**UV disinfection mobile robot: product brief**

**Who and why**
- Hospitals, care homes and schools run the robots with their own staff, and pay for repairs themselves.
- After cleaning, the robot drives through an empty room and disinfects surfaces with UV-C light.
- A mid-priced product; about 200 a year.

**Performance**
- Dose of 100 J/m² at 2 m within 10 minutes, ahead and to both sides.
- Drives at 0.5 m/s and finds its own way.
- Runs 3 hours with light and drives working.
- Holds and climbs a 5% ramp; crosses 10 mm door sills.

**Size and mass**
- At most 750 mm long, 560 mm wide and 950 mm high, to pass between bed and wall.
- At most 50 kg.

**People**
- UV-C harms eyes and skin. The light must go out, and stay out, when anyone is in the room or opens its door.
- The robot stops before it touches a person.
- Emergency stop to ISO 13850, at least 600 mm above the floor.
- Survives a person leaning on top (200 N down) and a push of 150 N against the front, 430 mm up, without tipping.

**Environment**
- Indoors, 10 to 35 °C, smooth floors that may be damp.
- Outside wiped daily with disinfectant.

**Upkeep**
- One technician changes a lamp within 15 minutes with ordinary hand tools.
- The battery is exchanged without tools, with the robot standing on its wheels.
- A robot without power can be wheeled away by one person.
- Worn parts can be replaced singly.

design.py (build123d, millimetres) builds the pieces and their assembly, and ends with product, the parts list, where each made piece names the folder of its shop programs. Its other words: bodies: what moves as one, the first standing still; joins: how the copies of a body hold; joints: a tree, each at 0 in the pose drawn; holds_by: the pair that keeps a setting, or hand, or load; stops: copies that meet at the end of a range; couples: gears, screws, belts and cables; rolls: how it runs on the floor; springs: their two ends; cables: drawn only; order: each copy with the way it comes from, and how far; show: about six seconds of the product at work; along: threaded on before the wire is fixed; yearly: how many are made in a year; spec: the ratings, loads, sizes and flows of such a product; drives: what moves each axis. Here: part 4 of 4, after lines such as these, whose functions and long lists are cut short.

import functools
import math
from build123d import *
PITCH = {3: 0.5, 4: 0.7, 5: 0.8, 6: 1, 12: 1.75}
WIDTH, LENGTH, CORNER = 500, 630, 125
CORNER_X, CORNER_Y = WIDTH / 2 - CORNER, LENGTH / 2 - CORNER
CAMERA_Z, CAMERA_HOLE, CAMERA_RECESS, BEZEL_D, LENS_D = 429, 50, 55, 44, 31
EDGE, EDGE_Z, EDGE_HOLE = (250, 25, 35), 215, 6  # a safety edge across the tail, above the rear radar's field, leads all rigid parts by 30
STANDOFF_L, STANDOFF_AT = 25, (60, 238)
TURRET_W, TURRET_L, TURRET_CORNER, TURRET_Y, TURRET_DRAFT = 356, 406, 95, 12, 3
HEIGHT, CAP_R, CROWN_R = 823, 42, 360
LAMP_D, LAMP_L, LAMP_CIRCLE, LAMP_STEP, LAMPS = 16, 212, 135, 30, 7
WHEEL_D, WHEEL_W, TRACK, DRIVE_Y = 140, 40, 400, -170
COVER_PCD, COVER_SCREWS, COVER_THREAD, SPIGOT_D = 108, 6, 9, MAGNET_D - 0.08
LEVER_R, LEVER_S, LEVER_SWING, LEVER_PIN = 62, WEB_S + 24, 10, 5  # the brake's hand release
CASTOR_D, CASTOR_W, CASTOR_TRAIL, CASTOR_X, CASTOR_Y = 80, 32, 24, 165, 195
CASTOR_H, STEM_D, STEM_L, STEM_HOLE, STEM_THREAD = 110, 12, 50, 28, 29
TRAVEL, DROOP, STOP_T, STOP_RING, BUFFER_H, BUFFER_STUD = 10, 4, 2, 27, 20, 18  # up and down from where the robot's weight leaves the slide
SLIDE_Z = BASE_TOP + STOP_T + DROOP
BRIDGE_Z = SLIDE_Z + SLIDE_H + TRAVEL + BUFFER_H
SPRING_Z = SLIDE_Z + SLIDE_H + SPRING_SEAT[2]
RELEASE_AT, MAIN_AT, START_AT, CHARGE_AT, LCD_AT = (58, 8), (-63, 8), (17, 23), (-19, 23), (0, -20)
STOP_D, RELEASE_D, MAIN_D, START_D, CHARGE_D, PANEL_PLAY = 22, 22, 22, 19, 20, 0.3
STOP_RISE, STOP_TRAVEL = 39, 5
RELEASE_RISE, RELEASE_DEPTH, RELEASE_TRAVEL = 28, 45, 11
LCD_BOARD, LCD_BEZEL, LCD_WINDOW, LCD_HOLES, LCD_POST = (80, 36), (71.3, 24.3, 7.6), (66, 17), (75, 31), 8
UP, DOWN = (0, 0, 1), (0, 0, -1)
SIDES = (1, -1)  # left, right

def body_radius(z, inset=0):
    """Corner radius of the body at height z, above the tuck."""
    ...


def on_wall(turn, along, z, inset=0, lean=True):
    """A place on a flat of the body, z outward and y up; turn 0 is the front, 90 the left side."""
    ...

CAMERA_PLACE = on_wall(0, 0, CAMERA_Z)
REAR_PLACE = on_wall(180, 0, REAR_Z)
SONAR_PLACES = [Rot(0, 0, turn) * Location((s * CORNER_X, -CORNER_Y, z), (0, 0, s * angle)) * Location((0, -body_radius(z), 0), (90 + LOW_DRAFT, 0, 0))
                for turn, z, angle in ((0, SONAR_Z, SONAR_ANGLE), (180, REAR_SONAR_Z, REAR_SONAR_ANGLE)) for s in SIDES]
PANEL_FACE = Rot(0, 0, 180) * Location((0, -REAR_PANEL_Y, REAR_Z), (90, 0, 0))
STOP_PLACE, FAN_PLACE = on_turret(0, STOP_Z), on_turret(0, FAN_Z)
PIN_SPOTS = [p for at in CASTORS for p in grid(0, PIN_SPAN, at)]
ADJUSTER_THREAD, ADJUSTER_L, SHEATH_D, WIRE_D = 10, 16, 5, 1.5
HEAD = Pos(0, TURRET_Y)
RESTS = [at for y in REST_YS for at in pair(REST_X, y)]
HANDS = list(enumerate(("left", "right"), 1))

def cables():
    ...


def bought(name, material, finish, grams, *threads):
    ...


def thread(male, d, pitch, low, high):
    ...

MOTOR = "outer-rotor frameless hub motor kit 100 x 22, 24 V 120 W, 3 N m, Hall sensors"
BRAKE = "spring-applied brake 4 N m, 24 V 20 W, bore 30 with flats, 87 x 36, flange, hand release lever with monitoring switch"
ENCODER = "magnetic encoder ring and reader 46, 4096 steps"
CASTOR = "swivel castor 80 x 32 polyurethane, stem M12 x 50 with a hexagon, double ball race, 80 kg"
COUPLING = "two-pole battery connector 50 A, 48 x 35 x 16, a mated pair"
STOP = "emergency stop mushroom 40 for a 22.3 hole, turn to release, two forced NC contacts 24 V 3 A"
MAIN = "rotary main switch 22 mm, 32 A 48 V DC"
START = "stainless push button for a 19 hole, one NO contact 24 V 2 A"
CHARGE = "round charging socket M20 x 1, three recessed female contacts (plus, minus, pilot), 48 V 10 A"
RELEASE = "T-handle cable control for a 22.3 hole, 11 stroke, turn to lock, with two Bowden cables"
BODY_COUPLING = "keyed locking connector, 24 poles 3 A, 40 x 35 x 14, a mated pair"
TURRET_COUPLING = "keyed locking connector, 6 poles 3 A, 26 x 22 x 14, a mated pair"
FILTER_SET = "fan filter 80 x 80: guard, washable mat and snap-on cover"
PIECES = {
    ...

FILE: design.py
    "Fan": bought("axial fan 80 x 80 x 25, 24 V 2 W, 64 m3/h", "PBT", "black plastic", 80),
    "Fan filter": bought(FILTER_SET, "ABS", "black plastic", 15),
    "Filter mat": bought(FILTER_SET, "foam", "dark grey foam", 1),
    "Filter cover": bought(FILTER_SET, "ABS", "black plastic", 11),
    "Battery": bought("LiFePO4 battery pack 25.6 V 24 Ah with protection board and thermistor, 40 A, 340 x 136 x 76", "ABS", "#20456e plastic", 5900),
    "Motor driver": bought("brushless servo driver 24 V (20 to 36 V in) 10 A, 20 A peak, RS-485, two-channel safe torque off, safe 24 V brake output with holding reduction, encoder loop-through", "aluminium", "black anodised aluminium", 220),
    "Contactor": bought("DC contactor 50 A with mirror contact, coil 24 V 2 W", "PA6", "black plastic", 140),
    "Precharge resistor": bought("aluminium-housed wirewound resistor 10 ohm 25 W", "aluminium", "gold anodised aluminium", 14),
    "Converter": bought("enclosed DC-DC converter, 18 to 36 V in, regulated 24 V 2.5 A out", "aluminium", "aluminium", 240),
    "Main fuse": bought("bolt-down fuse 30 A 58 V in its holder", "PA6", "red plastic", 55),
    "Charge fuse": bought("bolt-down fuse 7.5 A 58 V in its holder", "PA6", "red plastic", 55),
    "Battery socket": bought(COUPLING, "PC", "red plastic", 35),
    "Battery plug": bought(COUPLING, "PC", "red plastic", 35),
    "Body socket": bought(BODY_COUPLING, "PA6", "black plastic", 20),
    "Body plug": bought(BODY_COUPLING, "PA6", "black plastic", 15),
    "Turret socket": bought(TURRET_COUPLING, "PA6", "black plastic", 8),
    "Turret plug": bought(TURRET_COUPLING, "PA6", "black plastic", 6),
    "Lamp guard": bought("two-channel safety relay 24 V 2 W with cross-fault test and monitored manual reset, two force-guided contacts 6 A DC and a signal contact", "PA6", "yellow plastic", 180),
    "Radio receiver": bought("safety radio receiver 24 V 1 W, two two-channel outputs and a reset contact, with its remote stop and its door sentry with reset key", "ABS", "dark grey plastic", 110),
    "Safety relay": bought("configurable two-channel safety relay 24 V 4 W with manual reset, contactor feedback, timed outputs, speed monitor for two encoders and safety bus", "PA6", "yellow plastic", 320),
    "Computer": bought("fanless computer 12 V 18 W with WLAN", "aluminium", "dark grey anodised aluminium", 650),
    "Display": bought("LCD module with I2C backpack 1602, 16 x 2, 80 x 36, 5 V", "glass", "#27408b plastic", 32),
    "Stop button": bought(STOP, "PA6", "yellow plastic", 14, thread(True, STOP_D, 1.5, -13, -0.5)),
    "Stop button head": bought(STOP, "PA6", "red plastic", 14),
    "Stop button nut": bought(STOP, "PA6", "grey plastic", 4, thread(False, STOP_D, 1.5, 0, 6)),
    "Stop button contacts": bought(STOP, "PA6", "grey plastic", 28),
    "Release housing": bought(RELEASE, "zinc", "nickel", 60, thread(True, RELEASE_D, 1.5, -13, -0.5)),
    "Release handle": bought(RELEASE, "steel and PA6", "black plastic", 25),
    "Release nut": bought(RELEASE, "zinc", "nickel", 10, thread(False, RELEASE_D, 1.5, 0, 6)),
    "Release adjuster": bought("Bowden cable adjuster M6 with lock nut", "brass", "nickel", 6, thread(True, 6, PITCH[6], -ADJUSTER_THREAD, 0)),
    "Main switch knob": bought(MAIN, "PA6", "black plastic", 22, thread(True, MAIN_D, 1.5, -13, -0.5)),
    "Main switch nut": bought(MAIN, "PA6", "grey plastic", 4, thread(False, MAIN_D, 1.5, 0, 6)),
    "Main switch": bought(MAIN, "PA6", "grey plastic", 90),
    "Start button": bought(START, "stainless steel", "stainless steel", 20, thread(True, START_D, 1, -14, -0.5)),
    "Start button nut": bought(START, "brass", "nickel", 3, thread(False, START_D, 1, 0, 3)),
    "Charge socket": bought(CHARGE, "zinc", "nickel", 18, thread(True, CHARGE_D, 1, -14, -0.5)),
    "Charge socket nut": bought(CHARGE, "zinc", "nickel", 2, thread(False, CHARGE_D, 1, 0, 3)),
    "Motor stator": bought(MOTOR, "laminated silicon steel", "steel", 390),
    "Motor windings": bought(MOTOR, "copper", "copper", 210),
    "Motor rotor": bought(MOTOR, "steel ring with neodymium magnets", "nickel", 300),
    "Brake body": bought(BRAKE, "mild steel S235", "zinc steel", 680),
    "Brake plate": bought(BRAKE, "mild steel S235", "steel", 175),
    "Brake disc": bought(BRAKE, "steel hub, aluminium disc with linings", "black", 95),
    "Brake lever": bought(BRAKE, "mild steel S235", "zinc steel", 45),
    "Encoder ring": bought(ENCODER, "magnetic rubber on steel", "black", 5),
    "Encoder reader": bought(ENCODER, "epoxy", "green plastic", 3),
    "Tyre": bought("solid polyurethane tyre 140 x 40, bore 120, non-marking", "polyurethane", "#2e3034 rubber", 170),
    "Shaft seal": bought("rotary shaft seal 22 x 32 x 7, type A, nbr", "rubber", "black rubber", 7),
    "Circlip": {**bought("bore circlip DIN 472 35 x 1.5, groove 37 x 1.6", "spring steel", "blackened spring steel", 3.3), "flexible": True},
    "Bush circlip": {**bought("bore circlip DIN 472 21 x 1, groove 22 x 1.1", "spring steel", "blackened spring steel", 0.9), "flexible": True},
    "Key": bought("parallel key DIN6885 A 5 x 5 x 10, steel C45", "steel C45", "steel", 2),
    "Wave washer": {**bought("wave spring washer 17 x 24 x 0.25, for 17 mm shaft, 30 N", "spring steel", "bright steel", 0.4), "flexible": True},
    "Lead sleeve": bought("silicone insulating sleeve 7 / 6, cut to length", "silicone", "white rubber", 0.1),
    "Axle bush": bought("cable sleeve with collar 8 / 6, EPDM", "rubber", "black rubber", 0.4),
    "Castor stem": bought(CASTOR, "zinc steel", "zinc steel", 118, thread(True, STEM_D, PITCH[12], 0, STEM_L)),
    "Castor fork": bought(CASTOR, "zinc steel", "blackened steel", 120),
    "Castor wheel": bought(CASTOR, "polyurethane", "#34363b rubber", 150),
    "Guide bush": bought("linear ball bush 12 x 21 x 30, standard, 410 N", "bearing steel", "ground steel", 32),
    "Bump stop": bought("rubber buffer 20 x 20 M6, stud 18 mm", "rubber", "black rubber", 16, thread(True, 6, PITCH[6], 0, BUFFER_STUD)),
    **{f"{name} grommet": bought(f"push-in cable grommet 25 / 19, groove {groove}, EPDM", "rubber", "black rubber", 3) for name, groove in (("Base", 5), ("Deck", 3), ("Sheet", 2))},
    "Slot nut": bought("T-slot nut for profile, slot 6, M4, with a sprung ball, steel", "steel", "zinc steel", 4, thread(False, 4, PITCH[4], -5.4, -0.4)),
    "Thumb screw": bought("knurled thumb screw M5 x 10, with collar, head 20 x 11.5", "stainless steel 303", "stainless steel", 15.4, thread(True, 5, PITCH[5], -10, 0)),
    **{name: bought(f"flanged button head socket screw ISO 7380-2 M4 x {length}", "steel", "zinc steel", 1.7, thread(True, 4, PITCH[4], -length, 0))
       for name, length in (("Block screw", 10), ("Turret screw", 10), ("Lug screw", 12))},
    "Pin screw": bought("flanged button head socket screw ISO 7380-2 M5 x 12", "steel", "zinc steel", 2.9, thread(True, 5, PITCH[5], -12, 0)),  # its flange spans the spigot's hole
    "Shoulder standoff": bought("hexagon standoff M4 x 25, female-female, 7 across flats, brass", "brass", "nickel", 6, thread(False, 4, PITCH[4], 0, STANDOFF_L)),
    "Display standoff": bought("hexagon standoff M2 x 8, female-female, 4 across flats, brass", "brass", "brass", 0.7, thread(False, 2, 0.4, 0, LCD_POST)),
    **{name: {"bought": standard} for standard, names in {
        "BEARING 6003": ("Bearing inner ring", "Bearing outer ring"),
        "ISO4762 M2x5": ("Display screw",), "ISO4762 M3x6": ("Cliff screw", "Board screw", "Ballast screw"), "ISO4762 M3x8": ("Presence screw", "Resistor screw"), "ISO4762 M3x20": ("Coupler screw",),
        "ISO4762 M3x10": ("Camera screw", "Cover screw", "Tyre screw"), "ISO4762 M4x8": ("Unit screw",), "ISO4762 M4x14": ("Socket screw",),
        "ISO7380 M4x40": ("Fan screw",), "ISO4762 M4x40": ("Brake screw",),
        "ISO7380 M4x6": ("Shelf screw",), "ISO7380 M4x8": ("Bead screw",), "ISO7380 M4x10": ("Standoff screw",), "ISO7380 M4x16": ("Panel screw",),
        "ISO7380 M5x8": ("Battery screw", "Bridge screw"), "ISO7380 M5x10": ("Bracket screw",), "ISO7380 M5x16": ("Post screw",),
        "ISO7380 M6x12": ("Pillar screw", "Tie rod screw"), "ISO7380 M6x16": ("Foot screw",),
        "ISO10511 M4": ("Fan nut",), "ISO7040 M6": ("Bump stop nut",), "ISO10511 M14x1.5": ("Axle nut",), "ISO7089 M12": ("Spring washer",), "ISO7089 M14": ("Axle washer",), "FOOT 12x3": ("Cap pad",),
        "CLINCH M3": ("Ballast nut", "Presence nut", "Coupler nut"), "CLINCH M4": ("Shelf nut", "Deck nut", "Turret nut"), "CLINCH M5": ("Strap nut",),
        "STANDOFF M3x10": ("Board standoff",), "INSERT M3x6": ("Camera insert",), "INSERT M4x8": ("Panel insert",),
    }.items() for name in names},
}
for name, piece in PIECES.items():
    if "folder" in piece:
        piece["folder"] = name.lower().replace(" ", "_")


def copies(name, first, last=None):
    return [f"{name}-{n}" for n in range(first, (last or first) + 1)]


def share(name, k, count):
    """The copies that belong to unit k (1 left, 2 right), `count` to each."""
    return copies(name, (k - 1) * count + 1, k * count)


def put(names, way=None, travel=30):
    names = [names] if isinstance(names, str) else names
    return {"put": names, **({"from": [round(v, 5) for v in way], "travel": travel} if way else {})}


def group(name, *steps):
    return {"group": name, "steps": list(steps)}


def joined(names, to, how):
    return [[name, to, how] for name in ([names] if isinstance(names, str) else names)]


def normal(place, sign=1):
    return tuple(Plane(place).z_dir * sign)


def drive_steps(k):
    out, inward = (SIDES[k - 1], 0, 0), (-SIDES[k - 1], 0, 0)
    outer, inner = (copies("Bearing inner ring", n) + copies("Bearing outer ring", n) for n in (2 * k - 1, 2 * k))
    return [
        group(f"tyre {k}", put(f"Tyre ring-{k}"), put(f"Tyre-{k}", out, 50)),
        group(f"hub {k}", put(f"Hub-{k}"), put(outer, inward, 45), put(f"Motor rotor-{k}", inward, 45), put(f"@tyre {k}", out, 50), put(share("Tyre screw", k, COVER_SCREWS), out)),
        group(f"cover {k}", put(f"Hub cover-{k}"), put(f"Shaft seal-{k}", out), put(inner, out), put(f"Circlip-{k}", out), put(f"Encoder ring-{k}", out)),
        group(f"stator {k}", put(f"Stator carrier-{k}"), put([f"Motor stator-{k}", f"Motor windings-{k}"], out, 40), put(f"Encoder reader-{k}", inward)),
        group(f"motor {k}", put(f"Axle-{k}"), put([f"Key-{k}", f"Lead sleeve-{k}"], DOWN), put(f"@stator {k}", out, 50), put(f"Wave washer-{k}", out), put(f"@cover {k}", inward, 100), put(f"@hub {k}", out, 50),
              put(share("Cover screw", k, COVER_SCREWS), inward)),
        group(f"drive {k}", put(f"Drive bracket-{k}"), put(f"Release adjuster-{k}", inward), put(f"Axle sleeve-{k}", out),
              put([f"Brake body-{k}", f"Brake plate-{k}", f"Brake disc-{k}", f"Brake lever-{k}"], out, 45), put(share("Brake screw", k, 3), out, 50),
              put(f"@motor {k}", out, 80), put(f"Axle washer-{k}", inward), put(f"Axle nut-{k}", inward), put(f"Axle bush-{k}", inward)),
    ]


def castor_steps(k):
    return [
        group(f"slide {k}", put(f"Castor slide-{k}"), put(share("Bush circlip", k, 2), DOWN), put(share("Guide bush", k, 2), UP, 70), put(share("Guide bush", k + 2, 2), UP, 40),
              put(share("Bush circlip", k + 2, 2), UP)),
        group(f"bridge {k}", put(f"Castor bridge-{k}"), put(f"Bump stop-{k}", DOWN, 130), put(f"Bump stop nut-{k}", UP)),
        put(share("Guide pin", k, 2), UP), put(share("Pin screw", k, 2), DOWN), put(share("Rebound stop", k, 2), UP, 110), put(f"@slide {k}", UP, 110),
        put(share("Spring washer", k, 2), UP, 40), put(share("Castor spring", k, 2), UP, 40), put(f"@bridge {k}", UP, 110), put(share("Bridge screw", k, 4) + share("Pin screw", k + 2, 2), UP),
        group(f"castor {k}", put([f"Castor stem-{k}", f"Castor fork-{k}", f"Castor wheel-{k}"]), put(f"Stem spacer-{k}", UP, 60)), put(f"@castor {k}", DOWN, 60),
    ]

def order():
    front, rear, left, right = (0, -1, 0), (0, 1, 0), (1, 0, 0), (-1, 0, 0)
    panel_out, panel_in, camera_in = normal(REAR_PLACE), normal(REAR_PLACE, -1), normal(CAMERA_PLACE, -1)
    turret_out, turret_in = normal(STOP_PLACE), normal(STOP_PLACE, -1)
    return [
        # chassis
        put("Base plate-1"), put(copies("Base grommet", 1, 6), UP), put(copies("Tail foot", 1, 2), DOWN, 130), put(copies("Foot screw", 1, 2), UP), *castor_steps(1), *castor_steps(2),
        put(copies("Motor driver", 1, 2) + copies("Contactor", 1, 2) + copies("Presence sensor", 7, 8) + ["Main fuse-1", "Charge fuse-1", "Converter-1", "Precharge resistor-1"], UP),
        put(copies("Unit screw", 1, 14) + copies("Presence screw", 13, 16) + copies("Resistor screw", 1, 2), UP),
        # the posts are screwed to the shelf's legs on a flat bench, and stand on the base plate with them
        *(group(f"post {k}", put(f"Post-{k}"), put(f"Slot nut-{k}", DOWN, 110)) for k in range(1, 5)),
        group("shelf", put("Shelf-1"), put(copies("Shelf nut", 1, 8) + copies("Board standoff", 1, 8), DOWN), put(copies("Sheet grommet", 1, 3), UP),
              *(put(f"@post {k}", way) for k, way in enumerate((front, front, rear, rear), 1)), put(copies("Shelf screw", 1, 2), rear), put(copies("Shelf screw", 3, 4), front)),
        put("@shelf", UP, 100), put(copies("Post screw", 1, 4), DOWN),
        group("tray", put("Battery tray-1"), put("Strap nut-1", right)), put("@tray", DOWN, 130), put(copies("Battery screw", 1, 4), DOWN, 130),
        *drive_steps(1), *drive_steps(2), put("@drive 1", DOWN, 130), put("@drive 2", DOWN, 130), put(copies("Bracket screw", 1, 8), DOWN, 130),
        put(copies("Cliff sensor", 1, 4), DOWN), put(copies("Cliff screw", 1, 8), DOWN),
        put(["Battery socket-1", "Battery plug-1"], DOWN), put(copies("Coupler screw", 1, 2), DOWN),
        put(["Computer-1", "Safety relay-1", "Power board-1", "Control board-1"], UP), put(copies("Unit screw", 15, 18) + copies("Board screw", 1, 8), UP),
        # the rear panel is wired on the open frame, and never has to come off again
        group("rear panel", put("Rear panel-1"), put(copies("Display standoff", 1, 4), front), put(copies("Display screw", 5, 8), rear), put("Display-1", front), put(copies("Display screw", 1, 4), front),
              put(["Release housing-1", "Release handle-1", "Main switch knob-1", "Start button-1", "Charge socket-1"], rear, 50),
              put(["Release nut-1", "Main switch nut-1", "Start button nut-1", "Charge socket nut-1"], front, 50), put("Main switch-1", front)),
        put(copies("Slot nut", 5, 8), UP, 180), put("@rear panel", rear, 70), put(copies("Shelf screw", 5, 8), rear),
        group("deck", put("Top deck-1"), put(copies("Deck nut", 1, 4) + copies("Presence nut", 1, 12) + copies("Coupler nut", 1, 2), UP), put(copies("Deck nut", 5, 6), DOWN),
              put(copies("Deck grommet", 1, 2) + copies("Pillar", 1, 4) + copies("Shoulder standoff", 1, 2), UP), put(copies("Pillar screw", 1, 4) + copies("Standoff screw", 1, 2), DOWN),
              put(copies("Presence sensor", 1, 6) + ["Lamp guard-1", "Radio receiver-1"], DOWN), put(["Body socket-1", "Body plug-1"], DOWN),
              put(copies("Presence screw", 1, 12) + copies("Unit screw", 19, 22) + copies("Coupler screw", 3, 4), DOWN)),
        put("@deck", UP, 90), put(copies("Post screw", 5, 8), UP),
        # body
        group("camera", put("Camera cup-1"), put(copies("Camera insert", 1, 2), camera_in), put("Camera bezel-1", camera_in), put("Camera-1", camera_in), put(copies("Camera screw", 1, 2), camera_in)),
        *(group(f"sonar {k}", put(f"Sonar cup-{k}"), put(f"Ultrasonic sensor-{k}", normal(place), 50), put(f"Sonar nut-{k}", normal(place, -1), 40)) for k, place in enumerate(SONAR_PLACES, 1)),
        group("upper", put("Upper shell-1"), put("Rim rib-1", DOWN, 150), put("@camera", camera_in), put(copies("Panel boss", 1, 4), panel_in), put(copies("Panel insert", 1, 4), panel_in),
              *(put(share("Seam tab", k, 2), way) for k, way in enumerate((rear, right, front, left), 1))),
        group("body", put("Lower shell-1"), put(copies("Shell block", 1, 2), rear), put(copies("Shell block", 3, 4), front), put(copies("Shell block", 5, 6), right), put(copies("Shell block", 7, 8), left),
              *(put(f"@sonar {k}", normal(place, -1)) for k, place in enumerate(SONAR_PLACES, 1)), put("Safety edge-1", rear), put(copies("Waist band", 1, 2), UP, 50),
              put(["Front LED strip-1", *copies("Side LED strip", 1, 2)], UP), put(["Front diffuser-1", *copies("Side diffuser", 1, 2)], UP), put("@upper", UP, 40)),
        put("@body", UP, 540), put(copies("Block screw", 1, 8), UP), put("Panel well-1", panel_out, 60), put(copies("Panel screw", 1, 4), panel_out),
        # lamp unit
        group("core wall", put("Core wall-1"), put(copies("Ballast nut", 1, 8), rear), put(copies("Ballast", 1, 4), front), put(copies("Ballast screw", 1, 8), front)),
        group("roof", put("Roof plate-1"), put("Head bead-1", DOWN), put(copies("Bead screw", 7, 12) + copies("Pillar", 5, 8), UP),
              put(copies("Cap pad", 1, 4), UP), put(copies("Pillar screw", 9, 12), DOWN)),
        group("pane", put("Window-1"), {"put": ["Window seal-1"], "in_place": "wound"}),
        group("lamps", put("Lamp deck-1"), put(copies("Turret nut", 1, 2), turret_in, 10), put(copies("Coupler nut", 3, 4), DOWN), put(copies("Sheet grommet", 4, 6), UP),
              put(["Turret socket-1", "Turret plug-1"], UP), put(copies("Coupler screw", 5, 6), UP),
              put(copies("Reflector", 1, LAMPS) + copies("Tie rod", 1, 2) + ["Sill bead-1"], UP), put(copies("Lamp socket", 1, LAMPS), DOWN), put(copies("Socket screw", 1, LAMPS) + copies("Tie rod screw", 1, 2) + copies("Bead screw", 1, 6), DOWN),
              put("@core wall", UP), put("Liner-1", UP), put("@roof", UP), put(copies("Tie rod screw", 3, 4), UP)),
        put("@lamps", UP, 50), put(copies("Pillar screw", 5, 8), UP),
        # the chamber is still open at the front and both sides: a hand holds each tube by its glass and sets its pins into the funnels
        put(copies("UV lamp", 1, LAMPS), UP, 230), put(share("Lamp socket", 2, LAMPS), UP), put(share("Socket screw", 2, LAMPS), UP),
        # covers
        group("front shoulder", put("Front shoulder-1"), put(copies("Shoulder lug", 1, 2), DOWN, 80)), put("@front shoulder", front, 330), put(copies("Lug screw", 1, 2), UP),
        put("Rear shoulder-1", rear, 390), put(copies("Standoff screw", 3, 4), UP),
        # pane and turret go on last: a lamp is changed by the turret's two screws and that of its upper socket
        put("@pane", front, 330),
        group("turret", put("Turret-1"), put(copies("Turret tab", 1, 4), DOWN), put(["Stop button-1", "Stop button head-1"], turret_out, 40),
              put("Stop button nut-1", turret_in), put("Stop button contacts-1", turret_in),
              put("Fan filter-1", turret_out), put(copies("Fan screw", 1, 4), turret_out, 50), put("Fan-1", turret_in, 50), put(copies("Fan nut", 1, 4), turret_in)),
        put("@turret", UP, 270), put(copies("Turret screw", 1, 2), turret_out), put("Filter mat-1", turret_out), put("Filter cover-1", turret_out),
        # the battery slides in from the left with the robot on its wheels, and is changed so
        put("Battery-1", left, 430), group("strap", put("Battery strap-1"), put("Battery pad-1", right)),
        {"put": ["@strap"], "path": [[0, 6, 0], [90, 0, 0]]}, put("Thumb screw-5", left),
        *(step for k, (name, s) in enumerate(zip(("Left panel", "Right panel"), SIDES), 1) for step in (
            group(name, put(f"{name}-1"), put(share("Shell block", k + 4, 2) + share("Seam tab", k + 4, 2), (-s, 0, 0))),
            {"put": [f"@{name}"], "path": [[0, 0, -14], [s * 90, 0, 0]]}, put(share("Thumb screw", k, 2), DOWN))),
    ]


def joins():
    # The screws of drives and castors and the bearings' outer rings go in with locking compound, which no join names
    out = (joined(copies("Waist band", 1, 2) + copies("Shell block", 1, 8) + copies("Sonar cup", 1, 4) + ["Upper shell-1", "Safety edge-1", "Front diffuser-1", *copies("Side diffuser", 1, 2)], "Lower shell-1", "glue")
           + joined(copies("Waist band", 1, 2) + copies("Seam tab", 1, 8) + copies("Panel boss", 1, 4) + ["Camera cup-1", "Rim rib-1"], "Upper shell-1", "glue")
           + joined(copies("Shell block", 9, 10) + copies("Seam tab", 9, 10), "Left panel-1", "glue") + joined(copies("Shell block", 11, 12) + copies("Seam tab", 11, 12), "Right panel-1", "glue")
           + joined(copies("Shoulder lug", 1, 2), "Front shoulder-1", "glue") + joined(copies("Turret tab", 1, 4), "Turret-1", "glue")
           + joined(copies("Waist band", 1, 2), "Front LED strip-1", "glue") + joined("Battery pad-1", "Battery strap-1", "glue") + joined(copies("Rebound stop", 1, 4), "Base plate-1", "glue")
           + joined(copies("Shelf nut", 1, 8) + copies("Board standoff", 1, 8), "Shelf-1", "press")
           + joined(copies("Deck nut", 1, 6) + copies("Presence nut", 1, 12) + copies("Coupler nut", 1, 2), "Top deck-1", "press")
           + joined(copies("Turret nut", 1, 2) + copies("Coupler nut", 3, 4), "Lamp deck-1", "press") + joined("Filter cover-1", "Fan filter-1", "snap")
           + joined(copies("Ballast nut", 1, 8), "Core wall-1", "press") + joined("Strap nut-1", "Battery tray-1", "press")
           + joined(copies("Camera insert", 1, 2), "Camera cup-1", "press") + [[f"Panel insert-{n}", f"Panel boss-{n}", "press"] for n in range(1, 5)])
    out += [[f"UV lamp-{n}", f"Lamp socket-{n}", "clamp"] for n in range(1, LAMPS + 1)]  # the contacts grip the pins
    out += [[f"Cap pad-{n}", f"Pillar-{n + 4}", "glue"] for n in range(1, len(RESTS) + 1)]
    for k in (1, 2):
        out += (joined([f"Motor stator-{k}", f"Encoder reader-{k}"], f"Stator carrier-{k}", "glue") + joined(f"Motor rotor-{k}", f"Hub-{k}", "glue") + joined(f"Tyre-{k}", f"Tyre ring-{k}", "glue")
                + joined([f"Lead sleeve-{k}", f"Stator carrier-{k}"], f"Axle-{k}", "glue")
                + joined(f"Encoder ring-{k}", f"Hub cover-{k}", "glue") + joined(f"Circlip-{k}", f"Hub cover-{k}", "snap") + joined(f"Axle bush-{k}", f"Axle-{k}", "press")
                + joined(f"Bearing outer ring-{2 * k - 1}", f"Hub-{k}", "press") + joined([f"Bearing outer ring-{2 * k}", f"Shaft seal-{k}"], f"Hub cover-{k}", "press")
                + joined(share("Bush circlip", k, 2) + share("Bush circlip", k + 2, 2), f"Castor slide-{k}", "snap") + joined(f"Side LED strip-{k}", f"Waist band-{k}", "glue"))
    return out


product = {
    "name": "UV-C disinfection robot",
    "yearly": 200,
    "pieces": PIECES,
    "bodies": {"frame": ["Base plate-1"], "stop button": ["Stop button head-1"], "release handle": ["Release handle-1"], **{name: names for k, hand in HANDS for name, names in {
        f"{hand} wheel": [f"{piece}-{k}" for piece in ("Hub", "Hub cover", "Tyre", "Tyre ring", "Motor rotor", "Shaft seal", "Circlip", "Encoder ring", "Brake disc")]
        + share("Bearing outer ring", k, 2) + share("Cover screw", k, COVER_SCREWS) + share("Tyre screw", k, COVER_SCREWS),
        f"{hand} slide": [f"Castor slide-{k}", f"Castor stem-{k}", f"Stem spacer-{k}"] + share("Guide bush", k, 2) + share("Guide bush", k + 2, 2) + share("Bush circlip", k, 2) + share("Bush circlip", k + 2, 2) + share("Spring washer", k, 2),
        f"{hand} lever": [f"Brake lever-{k}"],
        f"{hand} fork": [f"Castor fork-{k}"],
        f"{hand} castor wheel": [f"Castor wheel-{k}"]}.items()}},
    "joins": joins(),
    "joints": [joint for (k, hand), s in zip(HANDS, SIDES) for joint in (
        {"name": f"{hand} drive", "type": "hinge", "on": "frame", "moves": f"{hand} wheel", "at": [s * TRACK / 2, DRIVE_Y, WHEEL_D / 2], "axis": [1, 0, 0]},
        {"name": f"{hand} release", "type": "hinge", "on": "frame", "moves": f"{hand} lever", "at": [s * (TRACK / 2 + LEVER_S), DRIVE_Y, WHEEL_D / 2], "axis": [0, 0, s], "range": [0, LEVER_SWING]},
        {"name": f"{hand} spring", "type": "slide", "on": "frame", "moves": f"{hand} slide", "at": [s * CASTOR_X, CASTOR_Y, SLIDE_Z], "axis": [0, 0, 1], "range": [-DROOP, TRAVEL]},
        {"name": f"{hand} swivel", "type": "hinge", "on": f"{hand} slide", "moves": f"{hand} fork", "at": [s * CASTOR_X, CASTOR_Y, CASTOR_H - 7], "axis": [0, 0, 1]},
        {"name": f"{hand} castor", "type": "hinge", "on": f"{hand} fork", "moves": f"{hand} castor wheel", "at": [s * CASTOR_X, CASTOR_Y + CASTOR_TRAIL, CASTOR_D / 2], "axis": [1, 0, 0]})] + [
        # The stop button also turns to release, and the handle to lock; main switch, start button and fan move inside their units and have no joint
        {"name": "emergency stop", "type": "slide", "on": "frame", "moves": "stop button", "at": list((HEAD * STOP_PLACE).position), "axis": list(normal(STOP_PLACE, -1)), "range": [0, STOP_TRAVEL]},
        {"name": "brake release", "type": "slide", "on": "frame", "moves": "release handle", "at": list((PANEL_FACE * Pos(*RELEASE_AT)).position), "axis": list(normal(PANEL_FACE)),
         "range": [0, RELEASE_TRAVEL], "holds_by": ["Release handle-1", "Release housing-1"]}],
    "couples": [{"follows": f"{hand} release", "drive": "brake release", "ratio": LEVER_SWING / RELEASE_TRAVEL, "cable": True} for _, hand in HANDS],
    "stops": [stop for k, hand in HANDS for stop in (
        {"joint": f"{hand} spring", "at": TRAVEL, "between": [f"Castor slide-{k}", f"Bump stop-{k}"]},
        {"joint": f"{hand} spring", "at": -DROOP, "between": [f"Castor slide-{k}", f"Rebound stop-{2 * k}"]})],
    "springs": [{"copy": f"Castor spring-{n}", "from": [f"{'left' if x > 0 else 'right'} slide", [x, y, SPRING_Z]], "to": ["frame", [x, y, BRIDGE_Z]]} for n, (x, y) in enumerate(PIN_SPOTS, 1)],
    "drives": [{"joint": f"{hand} drive", "by": [f"Motor stator-{k}", f"Motor rotor-{k}"], "rated": 3, "peak": 8, "speed": 410, "brake": True} for k, hand in HANDS],
    "rolls": {"along": [0, -1, 0], "wheels": [w for k, hand in HANDS for w in ([f"{hand} drive", f"Tyre-{k}"], [f"{hand} castor", f"Castor wheel-{k}"])]},
    "cables": cables(),
    "order": order(),
    "show": [
        {"light": True, "seconds": 0.5},
        {"move": {"roll": 600}, "seconds": 2.5},
        {"move": {"left swivel": 180, "right swivel": -180}, "seconds": 1},
        {"move": {"roll": 0}, "seconds": 2.5},
    ],
    # Watts: lamps 87, computer and camera 22, drives 15, light strips 14, brakes 10, radars and safety relays 14, the rest 12.
    "spec": {"size": [LENGTH / 2 + CORNER_Y + round(body_radius(EDGE_Z)) + EDGE[2], WIDTH, HEIGHT], "grams": 45000, "volts": 25.6, "watts": 174, "run_hours": 3,
             "loads": [{"on": "Turret-1", "newtons": 200, "way": list(DOWN), "at": [0, TURRET_Y, HEIGHT]},  # somebody leans on it
                       {"on": "Upper shell-1", "newtons": 150, "way": [0, 1, 0], "at": list(on_wall(0, CORNER_X, CAMERA_Z).position)},  # or pushes it
                       *({"joint": f"{hand} drive", "newton_metres": 8} for k, hand in HANDS)]},
}
